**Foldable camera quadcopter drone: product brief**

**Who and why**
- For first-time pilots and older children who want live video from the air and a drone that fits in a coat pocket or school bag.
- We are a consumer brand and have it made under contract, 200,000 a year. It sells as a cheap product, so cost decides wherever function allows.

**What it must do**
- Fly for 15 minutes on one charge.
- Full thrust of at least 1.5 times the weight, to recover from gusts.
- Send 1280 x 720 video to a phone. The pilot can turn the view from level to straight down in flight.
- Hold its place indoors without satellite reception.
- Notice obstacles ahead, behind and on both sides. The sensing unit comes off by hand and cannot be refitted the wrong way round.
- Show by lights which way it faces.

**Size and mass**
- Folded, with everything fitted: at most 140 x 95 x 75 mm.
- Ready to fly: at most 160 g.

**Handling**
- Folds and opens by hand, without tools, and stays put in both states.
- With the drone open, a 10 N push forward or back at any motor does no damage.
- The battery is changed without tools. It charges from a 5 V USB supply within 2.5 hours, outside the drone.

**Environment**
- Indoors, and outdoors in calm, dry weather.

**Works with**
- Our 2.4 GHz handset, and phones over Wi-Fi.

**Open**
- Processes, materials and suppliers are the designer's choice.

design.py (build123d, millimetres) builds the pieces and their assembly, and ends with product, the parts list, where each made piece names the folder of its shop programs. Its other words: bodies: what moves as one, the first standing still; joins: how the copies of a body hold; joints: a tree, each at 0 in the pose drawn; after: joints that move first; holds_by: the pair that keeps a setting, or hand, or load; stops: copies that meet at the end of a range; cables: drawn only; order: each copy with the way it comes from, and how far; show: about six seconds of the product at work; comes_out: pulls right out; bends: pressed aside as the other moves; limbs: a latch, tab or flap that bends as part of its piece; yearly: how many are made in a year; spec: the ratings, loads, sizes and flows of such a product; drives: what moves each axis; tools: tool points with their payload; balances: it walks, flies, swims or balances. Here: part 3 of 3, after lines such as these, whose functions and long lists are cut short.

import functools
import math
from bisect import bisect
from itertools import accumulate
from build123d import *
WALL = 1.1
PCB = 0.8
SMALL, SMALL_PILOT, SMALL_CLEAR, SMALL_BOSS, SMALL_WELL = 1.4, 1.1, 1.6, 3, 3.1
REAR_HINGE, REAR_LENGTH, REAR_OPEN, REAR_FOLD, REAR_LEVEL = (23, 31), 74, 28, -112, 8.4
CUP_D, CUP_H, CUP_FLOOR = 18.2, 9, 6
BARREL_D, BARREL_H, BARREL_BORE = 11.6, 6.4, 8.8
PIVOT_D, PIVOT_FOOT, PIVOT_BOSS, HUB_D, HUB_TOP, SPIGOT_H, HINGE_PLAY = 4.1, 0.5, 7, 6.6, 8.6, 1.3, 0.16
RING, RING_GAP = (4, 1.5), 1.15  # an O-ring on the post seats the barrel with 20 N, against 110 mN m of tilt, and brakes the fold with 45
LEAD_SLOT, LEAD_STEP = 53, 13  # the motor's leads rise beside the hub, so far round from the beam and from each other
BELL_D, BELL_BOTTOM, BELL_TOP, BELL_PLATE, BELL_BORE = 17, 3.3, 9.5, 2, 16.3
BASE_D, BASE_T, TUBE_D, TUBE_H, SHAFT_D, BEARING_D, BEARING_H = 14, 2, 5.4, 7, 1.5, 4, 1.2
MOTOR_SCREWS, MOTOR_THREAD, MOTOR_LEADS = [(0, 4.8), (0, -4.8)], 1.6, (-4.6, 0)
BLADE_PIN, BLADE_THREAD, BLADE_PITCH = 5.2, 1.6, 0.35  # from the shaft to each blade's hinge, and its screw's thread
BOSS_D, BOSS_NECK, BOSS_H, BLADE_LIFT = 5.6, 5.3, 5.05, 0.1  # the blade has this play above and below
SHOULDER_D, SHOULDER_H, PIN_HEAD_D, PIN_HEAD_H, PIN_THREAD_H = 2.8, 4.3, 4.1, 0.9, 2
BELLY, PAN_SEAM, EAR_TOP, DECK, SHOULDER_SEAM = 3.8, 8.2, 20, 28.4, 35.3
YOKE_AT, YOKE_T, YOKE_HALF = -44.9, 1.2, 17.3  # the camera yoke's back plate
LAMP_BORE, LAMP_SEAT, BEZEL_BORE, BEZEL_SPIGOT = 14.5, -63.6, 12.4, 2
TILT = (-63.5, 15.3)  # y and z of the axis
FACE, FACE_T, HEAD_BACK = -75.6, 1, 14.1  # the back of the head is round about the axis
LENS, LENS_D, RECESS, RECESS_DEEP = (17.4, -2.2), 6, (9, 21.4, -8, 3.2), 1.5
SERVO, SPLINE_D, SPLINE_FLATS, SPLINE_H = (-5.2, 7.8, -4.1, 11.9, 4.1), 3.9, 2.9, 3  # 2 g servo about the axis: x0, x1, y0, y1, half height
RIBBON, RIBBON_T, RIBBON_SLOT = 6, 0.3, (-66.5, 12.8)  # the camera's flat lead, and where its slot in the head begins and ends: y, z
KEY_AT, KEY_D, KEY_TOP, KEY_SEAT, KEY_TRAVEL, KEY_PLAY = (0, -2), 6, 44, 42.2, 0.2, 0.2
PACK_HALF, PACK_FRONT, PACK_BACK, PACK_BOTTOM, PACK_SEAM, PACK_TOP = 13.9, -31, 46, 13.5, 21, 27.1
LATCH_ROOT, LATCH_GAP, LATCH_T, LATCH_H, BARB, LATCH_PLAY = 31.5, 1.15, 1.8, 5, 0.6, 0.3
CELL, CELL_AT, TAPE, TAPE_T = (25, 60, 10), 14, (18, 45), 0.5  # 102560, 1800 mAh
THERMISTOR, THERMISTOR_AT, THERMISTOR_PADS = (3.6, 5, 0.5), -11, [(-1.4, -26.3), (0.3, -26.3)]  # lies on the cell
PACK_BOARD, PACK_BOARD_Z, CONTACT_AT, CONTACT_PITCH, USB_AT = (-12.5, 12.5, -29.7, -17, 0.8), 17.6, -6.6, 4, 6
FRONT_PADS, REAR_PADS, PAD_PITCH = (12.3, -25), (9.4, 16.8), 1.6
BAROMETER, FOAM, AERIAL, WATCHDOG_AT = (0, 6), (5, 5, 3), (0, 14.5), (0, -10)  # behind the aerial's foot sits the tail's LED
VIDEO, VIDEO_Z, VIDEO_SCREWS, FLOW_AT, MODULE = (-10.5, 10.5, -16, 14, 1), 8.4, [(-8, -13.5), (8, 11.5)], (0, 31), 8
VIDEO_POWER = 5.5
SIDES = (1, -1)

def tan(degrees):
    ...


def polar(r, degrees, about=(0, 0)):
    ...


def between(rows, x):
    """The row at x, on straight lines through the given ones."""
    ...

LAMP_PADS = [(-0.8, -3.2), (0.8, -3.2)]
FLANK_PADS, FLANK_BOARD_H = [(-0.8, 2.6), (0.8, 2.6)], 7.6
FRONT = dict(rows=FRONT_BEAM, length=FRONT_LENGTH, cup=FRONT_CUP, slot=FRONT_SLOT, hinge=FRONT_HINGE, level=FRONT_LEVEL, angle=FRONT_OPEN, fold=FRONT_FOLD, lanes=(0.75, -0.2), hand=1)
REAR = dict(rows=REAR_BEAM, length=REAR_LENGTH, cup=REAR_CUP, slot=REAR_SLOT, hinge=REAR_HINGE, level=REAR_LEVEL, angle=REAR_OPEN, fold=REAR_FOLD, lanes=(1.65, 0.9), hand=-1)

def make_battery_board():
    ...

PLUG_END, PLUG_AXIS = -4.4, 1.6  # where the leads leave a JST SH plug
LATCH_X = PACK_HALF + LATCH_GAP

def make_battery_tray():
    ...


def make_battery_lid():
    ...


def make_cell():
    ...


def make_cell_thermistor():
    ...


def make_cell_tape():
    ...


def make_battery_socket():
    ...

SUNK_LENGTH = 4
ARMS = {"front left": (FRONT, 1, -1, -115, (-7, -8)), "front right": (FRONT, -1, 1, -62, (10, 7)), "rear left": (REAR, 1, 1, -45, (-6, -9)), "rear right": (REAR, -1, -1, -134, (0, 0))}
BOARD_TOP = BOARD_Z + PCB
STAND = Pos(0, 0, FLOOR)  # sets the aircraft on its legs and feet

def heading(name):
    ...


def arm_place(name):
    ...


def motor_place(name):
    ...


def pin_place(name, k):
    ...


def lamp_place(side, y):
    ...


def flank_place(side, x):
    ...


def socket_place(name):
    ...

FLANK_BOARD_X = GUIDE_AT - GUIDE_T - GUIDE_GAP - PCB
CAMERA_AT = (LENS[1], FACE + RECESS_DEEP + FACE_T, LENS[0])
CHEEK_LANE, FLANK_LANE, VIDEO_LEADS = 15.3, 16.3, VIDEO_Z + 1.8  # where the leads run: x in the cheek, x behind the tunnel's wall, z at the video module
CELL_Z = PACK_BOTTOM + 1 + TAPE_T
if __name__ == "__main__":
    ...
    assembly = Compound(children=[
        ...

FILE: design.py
        STAND * make_battery_tray(),  # Battery tray-1
        STAND * make_battery_lid(),  # Battery lid-1
        STAND * Pos(0, CELL_AT, CELL_Z - TAPE_T) * make_cell_tape(),  # Cell tape-1
        STAND * Pos(0, CELL_AT, CELL_Z) * make_cell(),  # Cell-1
        STAND * Pos(0, THERMISTOR_AT, CELL_Z + CELL[2]) * make_cell_thermistor(),  # Cell thermistor-1
        STAND * Pos(0, 0, PACK_BOARD_Z) * make_battery_board(),  # Battery board-1
        STAND * make_battery_socket(),  # Battery socket-1
    ])


def copies(piece, *numbers):
    return [f"{piece}-{n}" for n in numbers]


def spot(place, x=0.0, y=0.0, z=0.0):
    return [round(v, 3) for v in (place * Pos(x, y, z)).position]


def cable(d, finish, *stretches):
    """A lead through corners, each on a body, bent round them at a little over three diameters."""
    corners = [(body, Vector(*p)) for body, points in stretches for p in points]
    ways = [(b[1] - a[1]).normalized() for a, b in zip(corners, corners[1:])]
    through = [(*corners[0], ways[0])]
    for k, (a, b) in enumerate(zip(ways, ways[1:]), 1):
        reach = max(3.15 * d * tan(a.get_angle(b) / 2), 0.8)
        through += [(corners[k][0], corners[k][1] - a * reach, a), (corners[k][0], corners[k][1] + b * reach, b)]
    return {"d": d, "finish": finish, "through": [[body, spot(STAND, *p), [round(v, 3) for v in way]] for body, p, way in [*through, (*corners[-1], ways[-1])]]}


def motor_lead(name, terminal, colour):
    """From the windings along the channel, up beside the hub, and over to its land on the flight board. It is longest with the arm open.
    The outer two leads of a clockwise rotor change places in the channel."""
    arm, side, sense = ARMS[name][:3]
    k = terminal * side * sense
    length, low, y, (tip, root), hand = arm["length"], arm["cup"] + 3.4, 0.8 * k, arm["lanes"], arm["hand"]
    start = y * sense
    channel = [(32, root, 2.4), (length - 20, tip, low)]
    twist = [(x, between(channel, x)[1] + lane, between(channel, x)[2] + y) for x, lane in ((length - 26, start), (38, y)) if start != y]
    angle, enters, leaves = hand * LEAD_SLOT + k * LEAD_STEP, 2.5 - 0.7 * k * hand, HUB_TOP - 0.55 - 0.75 * k * hand
    u, v = polar((HUB_D + BARREL_BORE) / 4, angle)
    inside = [(length + MOTOR_LEADS[0], start, arm["cup"] + CUP_FLOOR + 1), (length + MOTOR_LEADS[0], start, low), (length - 11.5, tip + start, low), (length - 20, tip + start, low), *twist, (32, root + y, 2.4), (13, root + y, 2.4),
              (u + 4, v, enters), (u, v, enters), (u, v, leaves), (*polar(3.4, angle + hand * 103, (u, v)), leaves)]
    inside, land = [spot(arm_place(name), x, side * y, z) for x, y, z in inside], BOARD_TOP + 0.35
    if arm is FRONT:
        x, y = FRONT_PADS[0], FRONT_PADS[1] - k * PAD_PITCH
        body = [(x + 4, y, SHOULDER_SEAM + 0.9), (x + 1.1, y, land), (x - 0.3, y, land)]
    else:
        x, rise = REAR_PADS[0] + k * PAD_PITCH, 22.2 - 0.8 * k
        body = [(FLANK_LANE - 0.3, rise, inside[-1][2]), (FLANK_LANE - 0.5, rise, DECK + 1.2), (x, rise, land), (x, REAR_PADS[1], land)]
    return cable(0.7, colour + " plastic", (name + " arm", inside), ("fuselage", [(side * x, y, z) for x, y, z in body]))


def light_leads(side, pole, colour):
    hand, high = "left" if side > 0 else "right", BOARD_TOP + PLUG_AXIS
    x, y, z = spot(socket_place(hand + " headlight"), 0.5 * pole, PLUG_END, PLUG_AXIS)
    pad = spot(lamp_place(side, LAMP_SEAT), *LAMP_PADS[pole > 0])
    head = [(x, y, z), (x, -49 + 0.5 * pole * side, z), (pad[0], -51.5 + 0.5 * pole * side, pad[2]), pad]
    start, pad = spot(socket_place(hand + " flank"), 0.5 * pole, PLUG_END, PLUG_AXIS), spot(flank_place(side, FLANK_BOARD_X), *FLANK_PADS[pole > 0], PCB + 0.3)
    return [cable(0.6, colour + " plastic", ("fuselage", way)) for way in (head, [start, (pad[0], start[1], high), pad])]


def servo_lead(k, colour):
    """Out through the right trunnion, along the cheek and behind the tunnel's wall, and up through the deck."""
    y, z, plug = TILT[0] + 0.6, TILT[1] + 0.6 + 0.55 * k, spot(socket_place("servo"), k, PLUG_END, PLUG_AXIS)
    return cable(0.5, colour + " plastic", ("camera", [(SERVO[0], y, z)]), ("fuselage", [(-CHEEK_LANE, y, z), (-CHEEK_LANE, -38, z), (-FLANK_LANE, -33, z), (-FLANK_LANE, plug[1], z), (-FLANK_LANE, *plug[1:]), plug]))


def video_lead(k, colour):
    x, y, plug = VIDEO_POWER - 0.6 * k, VIDEO[2] - 4.5 - 0.6 * k, spot(socket_place("video"), -k, PLUG_END, PLUG_AXIS)
    return cable(0.5, colour + " plastic", ("fuselage", [(x, VIDEO[2] + 0.5, VIDEO_LEADS), (x, y, VIDEO_LEADS), (FLANK_LANE, y, VIDEO_LEADS), (FLANK_LANE, plug[1], 24), (FLANK_LANE, *plug[1:]), plug]))


def camera_leads(edge):
    """One edge of each camera's flat lead. The front one runs under the servo and out through the head's slot, and sags by what the tilt takes up."""
    x, y, low, flow_y = LENS[1] + edge * (RIBBON - RIBBON_T) / 2, CAMERA_AT[1] + 2, TILT[1] - SERVO[4] - 0.4, FLOW_AT[1] - 3
    head = [(x, y, LENS[0] - MODULE / 2), (x, y, low), (x, TILT[0] - 1, low)]
    body = [(x, YOKE_AT - 9, PAN_SEAM - 1.2), (x, YOKE_AT - 2, VIDEO_LEADS), (x, VIDEO[2] + 0.5, VIDEO_LEADS)]
    down = [(x - LENS[1], *at) for at in ((flow_y, BELLY + WALL + 2.6), (flow_y, VIDEO_LEADS), (VIDEO[3] - 0.5, VIDEO_LEADS))]
    return [cable(RIBBON_T, "#b5721e plastic", ("camera", head), ("fuselage", body)), cable(RIBBON_T, "#b5721e plastic", ("fuselage", down))]


def thermistor_lead(x, y):
    z = CELL_Z + CELL[2] + THERMISTOR[2] / 2
    return cable(0.4, "black plastic", ("battery", [(x, THERMISTOR_AT - THERMISTOR[1] / 2, z), (x, y, z), (x, y, PACK_BOARD_Z + PCB)]))


def folded(name):
    """The rotor's and blades' angles that lay both blades back along an arm."""
    arm, side, hand, turn, lags = ARMS[name]
    outward = side if arm is FRONT else -side
    near = lambda degrees: round((degrees + 180) % 360 - 180, 1)
    splay = (2, -2) if arm is FRONT else (10, 5)  # inner blade, outer blade
    return {name + " rotor": near(heading(name) + 90 * outward - turn), **{f"{name} blade {k + 1}": near(outward * (90 - 180 * k + splay[k]) - lags[k]) for k in (0, 1)}}


def moulded(folder, material, finish, **more):
    return {"folder": folder, "material": material, "finish": finish, **more}


def put(names, way=None, travel=30):
    return {"put": [names] if isinstance(names, str) else names, **({"from": way, "travel": travel} if way else {})}


UP, BELOW, AHEAD, ASTERN, LEFT, RIGHT = [0, 0, 1], [0, 0, -1], [0, -1, 0], [0, 1, 0], [1, 0, 0], [-1, 0, 0]
GREY, DARK, BLACK = "#74777d paint", "#5c6068 plastic", "#202124 plastic"
MOTOR, SERVO_UNIT, SWITCH = "brushless outrunner motor 1503, 4000 KV, 3.7 V, 3.5 A peak", "digital micro servo 2 g, plastic gears 200:1, 3.7 V, 0.02 N m", "tact switch TL3305C, 4.5 x 4.5 x 7, 12 V 50 mA"
LATCH_SWING = 4.7
BLADE_SWING = (-134.9, 137.3)  # an anticlockwise blade swings so far from straight out, until it meets the other one's boss
bodies, folds, joints, drives, stops, bends, locked, arm_groups, rotor_steps = {"fuselage": []}, [], [], [], [], [], [], [], []
for n, (name, (arm, side, hand, turn, lags)) in enumerate(ARMS.items(), 1):
    link, cover, two = name.capitalize() + " arm-1", name.capitalize() + " cover-1", (2 * n - 1, 2 * n)
    blades = copies("Blade CCW" if hand > 0 else "Blade CW", *((1, 2) if arm is FRONT else (3, 4)))
    fixed, turning = [f"Motor base-{n}", f"Motor stator-{n}", f"Motor windings-{n}", *copies("Motor bearing", *two)], [f"Motor bell-{n}", f"Motor magnets-{n}"]
    bodies[name + " arm"] = [link, cover, *fixed, *copies("Motor screw", *two), *copies("Cover screw", *two)]
    bodies[name + " rotor"] = [*turning, *copies("Blade screw", *two)]
    below = name.replace("front", "rear")  # a rear arm folds before the front one over it
    after = {**folded(name), **({**folded(below), below + " fold": abs(REAR_FOLD)} if arm is FRONT else {})}
    folds.append({"name": name + " fold", "type": "hinge", "on": "fuselage", "moves": name + " arm", "at": spot(STAND * arm_place(name), z=BARREL_H / 2), "axis": [0, 0, side * math.copysign(1, arm["fold"])], "range": [0, abs(arm["fold"])], "after": after, "holds_by": [f"Detent leaf-{n}", link], "lifted": True})
    joints.append({"name": name + " rotor", "type": "hinge", "on": name + " arm", "moves": name + " rotor", "at": spot(STAND * motor_place(name), z=TUBE_H / 2), "axis": UP})
    for k in (0, 1):
        bodies[f"{name} blade {k + 1}"] = [blades[k]]
        joints.append({"name": f"{name} blade {k + 1}", "type": "hinge", "on": name + " rotor", "moves": f"{name} blade {k + 1}", "at": spot(STAND * pin_place(name, k), z=BOSS_H / 2), "axis": UP,
                       "range": sorted(round(hand * end - lags[k], 1) for end in BLADE_SWING), "holds_by": "load"})
        stops += [{"joint": joints[-1]["name"], "at": end, "between": [blades[k], blades[1 - k]]} for end in joints[-1]["range"]]
    drives.append({"joint": name + " rotor", "by": [f"Motor stator-{n}", f"Motor bell-{n}"], "rated": 0.0044, "peak": 0.007, "speed": 63000})
    stops += [{"joint": name + " fold", "at": at, "between": [link, "Frame-1"]} for at in (0, abs(arm["fold"]))]
    bends.append([f"Detent leaf-{n}", link])
    arm_groups.append({"group": name, "steps": [put(link), put(fixed + turning, UP), put(copies("Motor screw", *two), BELOW), put(cover, BELOW, 40), put(copies("Cover screw", *two), BELOW)]})
    locked += [[screw, seat, "glue"] for kind, seat in (("Blade screw", turning[0]), ("Motor screw", fixed[0])) for screw in copies(kind, *two)]  # medium thread locker
    rotor_steps += [put(blades, UP), put(copies("Blade screw", *two), UP)]
bodies["camera"] = ["Camera upper-1", "Camera lower-1", "Camera faceplate-1", "Camera module-1", "Servo case-1"]
bodies["battery"] = ["Battery tray-1", "Battery lid-1", "Cell tape-1", "Cell-1", "Cell thermistor-1", "Battery board-1", "Battery socket-1"]
bodies["key"] = ["Power key-1", "Switch plunger-1"]
stowed = {joint: angle for name in ARMS for joint, angle in folded(name).items()}
spin = lambda turns: {name + " rotor": 360 * turns * ARMS[name][2] for name in ARMS}
fold = lambda end, arm, part: {f"{end} {hand} fold": abs(arm["fold"]) * part for hand in ("left", "right")}
sockets = [*copies("Light socket", 1, 2, 3, 4), "Servo socket-1", "Video socket-1"]
plugs = [name.replace("socket", "plug") for name in sockets]
infrared = [*copies("Infrared emitter", 1, 2, 3, 4), "Infrared detector-1"]

product = {
    "name": "Folding camera quadcopter",
    "yearly": 200000,
    "pieces": {
        "Frame": moulded("frame", "ABS", GREY), "Top shell": moulded("top_shell", "ABS", GREY), "Lower shell": moulded("lower_shell", "ABS", DARK), "Nose": moulded("nose", "ABS", GREY),
        **{f"{name.capitalize()} {part}": moulded(f"{name} {part}".replace(" ", "_"), "ABS", DARK) for name in ARMS for part in ("arm", "cover")},
        "Detent leaf": moulded("detent_leaf", "acetal (POM)", "white plastic", flexible=True),
        "Hinge ring": {"bought": f"ORING {RING[0]}x{RING[1]}"},
        "Blade CW": moulded("blade_cw", "PA6", "#4a4b4e plastic"), "Blade CCW": moulded("blade_ccw", "PA6", "#4a4b4e plastic"),
        "Blade screw": {"folder": "blade_screw", "material": "cold-heading steel C10C", "finish": "nickel", "threads": [{"male": True, "d": BLADE_THREAD, "pitch": BLADE_PITCH, "from": [0, 0, -PIN_THREAD_H], "to": [0, 0, -BLADE_PITCH]}]},
        "Headlight bezel": moulded("headlight_bezel", "ABS", GREY), "Headlight lens": moulded("headlight_lens", "PC", "clear"), "Left light guide": moulded("left_light_guide", "PC", "#d8202a plastic"), "Right light guide": moulded("right_light_guide", "PC", "#17a050 plastic"), "Tail light guide": moulded("tail_light_guide", "PC", "#2f6bff plastic"),
        "Camera yoke": moulded("camera_yoke", "ABS", DARK), "Left cheek": moulded("left_cheek", "ABS", GREY), "Right cheek": moulded("right_cheek", "ABS", GREY),
        "Camera upper": moulded("camera_upper", "ABS", "#3a3b3e plastic"), "Camera lower": moulded("camera_lower", "ABS", "#3a3b3e plastic"), "Camera faceplate": moulded("camera_faceplate", "PC", BLACK),
        "Turret upper": moulded("turret_upper", "ABS", GREY), "Turret lower": moulded("turret_lower", "ABS", GREY),
        "Turret window": moulded("turret_window", "PC", BLACK), "Sensor eye": moulded("sensor_eye", "PC", BLACK),  # dyed black, clear to infrared
        "Power key": moulded("power_key", "ABS", DARK), "Battery tray": moulded("battery_tray", "ABS", DARK), "Battery lid": moulded("battery_lid", "ABS", DARK),
        "Barometer foam": {"folder": "barometer_foam", "material": "foam", "finish": "black foam"}, "Cell tape": {"folder": "cell_tape", "material": "foam", "finish": "white foam"},
        **{name: {"folder": name.lower().replace(" ", "_"), "material": "FR4", "finish": finish}
           for finish, names in (("green", ("Flight board", "Turret board", "Battery board")), ("white", ("Headlight board", "Flank light board"))) for name in names},
        "Motor base": {"bought": MOTOR, "material": "aluminium", "finish": "black anodised", "grams": 0.8, "threads": [{"male": False, "d": MOTOR_THREAD, "pitch": 0.35, "from": [x, y, 0], "to": [x, y, BASE_T]} for x, y in MOTOR_SCREWS]},
        "Motor bearing": {"bought": MOTOR, "material": "steel", "finish": "steel", "grams": 0.1},
        "Motor stator": {"bought": MOTOR, "material": "silicon steel", "finish": "blackened steel", "grams": 1.5},
        "Motor windings": {"bought": MOTOR, "material": "copper", "finish": "copper", "grams": 1.2},
        "Motor bell": {"bought": MOTOR, "material": "steel", "finish": "chrome", "grams": 2.3, "threads": [{"male": False, "d": BLADE_THREAD, "pitch": BLADE_PITCH, "from": [s * BLADE_PIN, 0, BELL_TOP - BLADE_PITCH], "to": [s * BLADE_PIN, 0, BELL_TOP - BELL_PLATE]} for s in SIDES]},
        "Motor magnets": {"bought": MOTOR, "material": "neodymium", "finish": "blackened steel", "grams": 0.5},
        "Servo case": {"bought": SERVO_UNIT, "material": "plastic", "finish": BLACK, "grams": 1.9}, "Servo output": {"bought": SERVO_UNIT, "material": "acetal", "finish": "white plastic", "grams": 0.1},
        "Camera module": {"bought": "CMOS camera module 8 x 8, 1280 x 720, with lens and lead, 2.8 V", "material": "plastic and glass", "finish": "#10201c plastic", "grams": 0.4},
        "Video module": {"bought": "Wi-Fi video and optical-flow module for two cameras, 3.7 V 1.2 W", "material": "FR4", "finish": "#1f4f9c plastic", "grams": 2.2},
        "Cell": {"bought": "lithium polymer pouch cell 102560, 3.7 V, 1800 mAh, 15 C, with solder tabs", "material": "foil pouch, lithium polymer", "finish": "silver foil", "grams": 30},
        "Cell thermistor": {"bought": "film NTC thermistor 100 k, B 4100, with leads", "material": "polyimide", "finish": "#b5721e plastic", "grams": 0.03},
        "Battery socket": {"bought": "blade battery socket, 2 poles, 4 mm pitch, 20 A", "material": "nylon and brass", "finish": BLACK, "grams": 0.4},
        "Battery plug": {"bought": "blade battery plug for boards, 2 poles, 4 mm pitch, 20 A", "material": "nylon and brass", "finish": BLACK, "grams": 0.7},
        **{f"{use} {part}": {"bought": f"JST SH {part}, {poles} poles, 1 A", "material": "nylon", "finish": "white plastic", "grams": 0.02 * poles} for use, poles in (("Light", 2), ("Servo", 3), ("Video", 4)) for part in ("socket", "plug")},
        "Turret header": {"bought": "stacking pin header 1 x 7, 1.27 mm pitch", "material": "brass and nylon", "finish": BLACK, "grams": 0.3},
        "Turret socket": {"bought": "pin socket 1 x 7, 1.27 mm pitch", "material": "brass and nylon", "finish": BLACK, "grams": 0.15},
        "Infrared emitter": {"bought": "infrared LED 3 mm, TSAL4400, 940 nm, 1.35 V, 100 mA, 0.16 W", "material": "epoxy", "finish": "#8f9bb0 plastic", "grams": 0.1},
        "Infrared detector": {"bought": "infrared receiver in a 5 mm dome, 38 kHz, with daylight filter and gain control, 2.7 to 5.5 V", "material": "epoxy", "finish": BLACK, "grams": 0.3},
        "Switch body": {"bought": SWITCH, "material": "plastic and steel", "finish": "steel", "grams": 0.12}, "Switch plunger": {"bought": SWITCH, "material": "plastic", "finish": BLACK, "grams": 0.04},
        "Watchdog": {"bought": "retriggerable monostable 74LVC1G123, VSSOP-8, 1.65 to 5.5 V", "material": "epoxy", "finish": BLACK, "grams": 0.01},
        "Shell screw": {"bought": "TAPPING 1.7x8"}, "Tail screw": {"bought": "TAPPING 1.7x6"}, "Small screw": {"bought": "TAPPING 1.4x4"}, "Turret screw": {"bought": "TAPPING 1.4x6"}, "Nose screw": {"bought": "TAPPING 1.4x6"}, "Motor screw": {"bought": "ISO7045 M1.6x3"},
        "Cover screw": {"bought": "countersunk thread-forming screw KA 1.4 x 4", "material": "steel", "finish": "blackened steel", "grams": 0.05, "threads": [{"male": True, "d": SMALL, "pitch": -0.5, "from": [0, 0, -0.5], "to": [0, 0, -SUNK_LENGTH]}]},
    },
    "bodies": bodies,
    "joins": [*([f"Detent leaf-{n}", "Frame-1" if n < 3 else "Lower shell-1", "press"] for n in (1, 2, 3, 4)), *locked, ["Power key-1", "Switch plunger-1", "press"],
              *(join for n, hand in ((1, "Left"), (2, "Right")) for join in ([f"Headlight bezel-{n}", "Nose-1", "glue"], [f"{hand} light guide-1", "Frame-1", "glue"], [f"Flank light board-{n}", f"{hand} light guide-1", "glue"])),
              ["Camera upper-1", "Camera lower-1", "glue"], ["Camera faceplate-1", "Camera upper-1", "glue"], ["Camera faceplate-1", "Camera lower-1", "glue"], ["Camera module-1", "Camera faceplate-1", "glue"], ["Camera module-2", "Lower shell-1", "glue"],
              ["Left cheek-1", "Camera yoke-1", "glue"], ["Right cheek-1", "Camera yoke-1", "glue"], ["Servo output-1", "Left cheek-1", "press"],
              *([name, "Flight board-1", "solder"] for name in [*sockets, "Turret socket-1", "Battery plug-1", "Switch body-1", "Watchdog-1"]), *([a, b, "press"] for a, b in zip(plugs, sockets)), ["Barometer foam-1", "Flight board-1", "glue"],
              *([name, "Turret board-1", "solder"] for name in [*infrared, "Turret header-1"]), *([name, "Turret lower-1", "glue"] for name in ["Turret window-1", *copies("Sensor eye", 1, 2, 3)]), ["Turret lower-1", "Top shell-1", "snap"], ["Tail light guide-1", "Top shell-1", "glue"],
              ["Battery lid-1", "Battery tray-1", "weld"], ["Cell tape-1", "Battery tray-1", "glue"], ["Cell-1", "Cell tape-1", "glue"], ["Cell thermistor-1", "Cell-1", "glue"], ["Cell-1", "Battery board-1", "solder"], ["Battery board-1", "Battery tray-1", "glue"], ["Battery socket-1", "Battery board-1", "solder"]],
    "joints": [*folds, *joints,
               {"name": "camera tilt", "type": "hinge", "on": "fuselage", "moves": "camera", "at": spot(STAND, 0, *TILT), "axis": LEFT, "range": [-10, 90]},
               {"name": "battery", "type": "slide", "on": "fuselage", "moves": "battery", "at": spot(STAND, 0, PACK_BACK - 10, PACK_SEAM), "axis": ASTERN, "range": [0, 80], "comes_out": True, "after": {"left latch": LATCH_SWING, "right latch": LATCH_SWING}, "holds_by": ["Battery tray-1", "Frame-1"]},
               {"name": "power key", "type": "slide", "on": "fuselage", "moves": "key", "at": spot(STAND, *KEY_AT, KEY_SEAT), "axis": BELOW, "range": [0, KEY_TRAVEL], "holds_by": ["Switch body-1", "Switch plunger-1"]}],
    "limbs": [{"name": hand + " latch", "of": "Battery tray-1", "box": [[min(s * (LATCH_X - 0.3), s * 18), LATCH_ROOT + 0.5, PACK_BOTTOM - 1], [max(s * (LATCH_X - 0.3), s * 18), PACK_BACK + 2, PACK_BOTTOM + LATCH_H + 1]],
               "at": spot(STAND, s * (LATCH_X + LATCH_T / 2), LATCH_ROOT + 0.5, PACK_BOTTOM + LATCH_H / 2), "axis": [0, 0, s], "range": [0, LATCH_SWING]} for hand, s in (("left", 1), ("right", -1))],
    "stops": [*stops, {"joint": "battery", "at": 0, "between": ["Battery tray-1", "Lower shell-1"]},
              *({"joint": "power key", "at": at, "between": ["Switch plunger-1", "Switch body-1"]} for at in (0, KEY_TRAVEL))],
    "bends": bends,
    "drives": [*drives, {"joint": "camera tilt", "by": ["Servo output-1", "Servo case-1"], "rated": 0.007, "peak": 0.02, "speed": 90}],

    "tools": [{"on": "Camera faceplate-1", "at": spot(STAND, LENS[1], FACE, LENS[0]), "payload_kg": 0}],  # the camera is all that it carries
    "balances": True,
    # VBAT, 3.7 V, 6 A in hover and 14 A at peak: cell > its tabs > battery board (20 A fuse, protection switch) > blade socket and plug > flight board.
    # The pack is charged out of the aircraft, at 1 A in about two hours, through the USB socket at its inner end; a light shows it, and a thermistor on the cell guards it.
    # +3V0, 0.1 A, from the flight board's regulator: processor, inertial sensor, barometer, 2.4 GHz receiver and turret.
    # Motors, 3.2 A at peak each: one controller and six transistors each (5 A), by three leads through the arm and its barrel, soldered on top of the board. They have no brakes or encoders.
    # Red, black and yellow lie on phases A, B and C for the anticlockwise rotors, and on C, B and A for the clockwise ones, so the four controllers take one program.
    # VAUX, 0.5 A: VBAT through a switch of its own and a 0.75 A resetting fuse to servo and video module, with their signals, by the 3- and 4-pole plugs.
    # Servo plug: 1 ground (brown), 2 VAUX (red), 3 signal (orange).
    # Lights, 0.2 A: VBAT through a 0.35 A resetting fuse and four 2-pole plugs, switched in their return. The tail's blue LED, on the flight board's rear edge, shares fuse and switch.
    # Turret: +3V0, ground, the detector's output and the drives of the four emitters, which send 38 kHz bursts in turn, by the seven-pin header.
    # The handset's stop command shuts all four bridges; the power key also cuts VAUX and the lights, and the processor sleeps. Pulling the battery isolates.
    # Watchdog, on +3V0: each pulse from the control loop, sent by the program and not by a timer, enables the gate drivers of all four bridges for 50 ms. Without pulses they shut, and resistors hold the transistors off.
    "cables": [*(motor_lead(name, terminal, colour) for name in ARMS for terminal, colour in ((-1, "red"), (0, "black"), (1, "yellow"))),
               *(lead for side in SIDES for pole, colour in ((-1, "red"), (1, "black")) for lead in light_leads(side, pole, colour)),
               *(servo_lead(k, colour) for k, colour in ((-1, "brown"), (0, "red"), (1, "orange"))),
               *(video_lead(k, colour) for k, colour in ((1.5, "black"), (0.5, "red"), (-0.5, "white"), (-1.5, "yellow"))),
               *(lead for edge in SIDES for lead in camera_leads(edge)),
               cable(0.6, "black plastic", ("fuselage", [(*AERIAL, BOARD_TOP), (*AERIAL, 38.5), (0, 39, 38.5)])),  # quarter-wave aerial of the receiver
               cable(0.6, "black plastic", ("fuselage", [(7, 4, VIDEO_LEADS), (10.2, 4, VIDEO_LEADS), (10.2, 33, VIDEO_LEADS)])),  # and of the video link
               *(thermistor_lead(*pad) for pad in THERMISTOR_PADS)],
    "order": [  # the lower plugs come up through the deck's keyholes before the flight board goes on; the motors' leads are then soldered on its top
        *arm_groups,
        {"group": "nose", "steps": [put("Nose-1"), *(put(copies("Headlight " + part, 1, 2), AHEAD, 15) for part in ("board", "lens", "bezel"))]},
        *({"group": f"flank light {n}", "steps": [put(f"{hand} light guide-1"), put(f"Flank light board-{n}", way, 10)]} for n, hand, way in ((1, "Left", RIGHT), (2, "Right", LEFT))),
        {"group": "servo", "steps": [put(["Servo case-1", "Servo output-1"])]},
        {"group": "face", "steps": [put("Camera faceplate-1"), put("Camera module-1", ASTERN, 10)]},
        {"group": "head", "steps": [put("Camera lower-1"), put("@servo", UP, 15), put("Camera upper-1", UP, 15), put("@face", AHEAD, 10)]},
        {"group": "gimbal", "steps": [put("Camera yoke-1"), put("@head", AHEAD), put("Left cheek-1", LEFT, 15), put("Right cheek-1", RIGHT, 15)]},
        {"group": "belly", "steps": [put("Lower shell-1"), put("Camera module-2", UP), put("Video module-1", UP), put(copies("Small screw", 5, 6), UP), put(copies("Detent leaf", 3, 4), UP)]},
        {"group": "flight board", "steps": [put("Flight board-1"), put([*sockets, "Turret socket-1", "Watchdog-1"], UP, 10), put(["Switch body-1", "Switch plunger-1"], UP, 10), put("Power key-1", UP, 10), put("Battery plug-1", BELOW, 10), put("Barometer foam-1", UP, 10)]},
        {"group": "turret board", "steps": [put("Turret board-1"), put("Turret header-1", BELOW, 10), put(infrared, UP, 15), put("Sensor eye-1", LEFT, 10), put("Sensor eye-2", RIGHT, 10), put("Sensor eye-3", ASTERN, 10)]},
        {"group": "turret", "steps": [put("Turret lower-1"), put("@turret board", UP), put("Turret upper-1", UP), put(copies("Turret screw", 1, 2), BELOW), put("Turret window-1", AHEAD, 10)]},
        {"group": "battery board", "steps": [put("Battery board-1"), put("Battery socket-1", UP, 10)]},
        {"group": "battery", "steps": [put("Battery tray-1"), put("Cell tape-1", UP), put("@battery board", UP), put("Cell-1", UP), put("Cell thermistor-1", UP), put("Battery lid-1", UP)]},
        {"group": "top", "steps": [put("Top shell-1"), put("Tail light guide-1", BELOW, 15), put(copies("Hinge ring", 1, 2), BELOW, 15)]},
        put("Frame-1"),
        {"put": ["@flank light 1"], "path": [[-5, 0, 0], [0, 0, -25]]}, {"put": ["@flank light 2"], "path": [[5, 0, 0], [0, 0, -25]]},
        put("@nose", AHEAD), put(copies("Nose screw", 1, 2), ASTERN, 10), put("@gimbal", BELOW),
        put(copies("Hinge ring", 3, 4), BELOW, 15), put(["@rear left", "@rear right"], BELOW), put("@belly", BELOW, 35), put([*copies("Tail screw", 1, 2), *copies("Shell screw", 7, 8)], BELOW),
        put(copies("Detent leaf", 1, 2), UP), put("@flight board", UP), put(copies("Small screw", 1, 2, 3, 4), UP), put(["@front left", "@front right"], UP, 50),
        *({"put": [name], "path": [way, [0, 0, 15]]} for name, way in zip(plugs, ([0, -3.5, 0], [0, -3.5, 0], [3.5, 0, 0], [-3.5, 0, 0], [-3.5, 0, 0], [3.5, 0, 0]))),
        put("@top", UP), put(copies("Shell screw", 1, 2, 3, 4, 5, 6), BELOW, 40),
        *rotor_steps, put("@turret", UP), put("@battery", ASTERN, 85)],
    "show": [{"light": True, "seconds": 0.3},
             {"move": {**spin(2), "camera tilt": 80}, "seconds": 1.3, "steady": True}, {"move": {**spin(4), "camera tilt": 0}, "seconds": 1.3, "steady": True},
             {"move": {joint: angle + spin(4).get(joint, 0) for joint, angle in stowed.items()}, "seconds": 0.8},
             {"move": fold("rear", REAR, 1), "seconds": 0.8}, {"move": fold("front", FRONT, 1), "seconds": 0.8},
             {"move": fold("front", FRONT, 0), "seconds": 0.6}, {"move": fold("rear", REAR, 0), "seconds": 0.6},
             {"move": {joint: spin(4).get(joint, 0) for joint in stowed}, "seconds": 0.6}],
    "spec": {"grams": 160, "volts": 3.7, "watts": 23, "run_hours": 0.25},
}
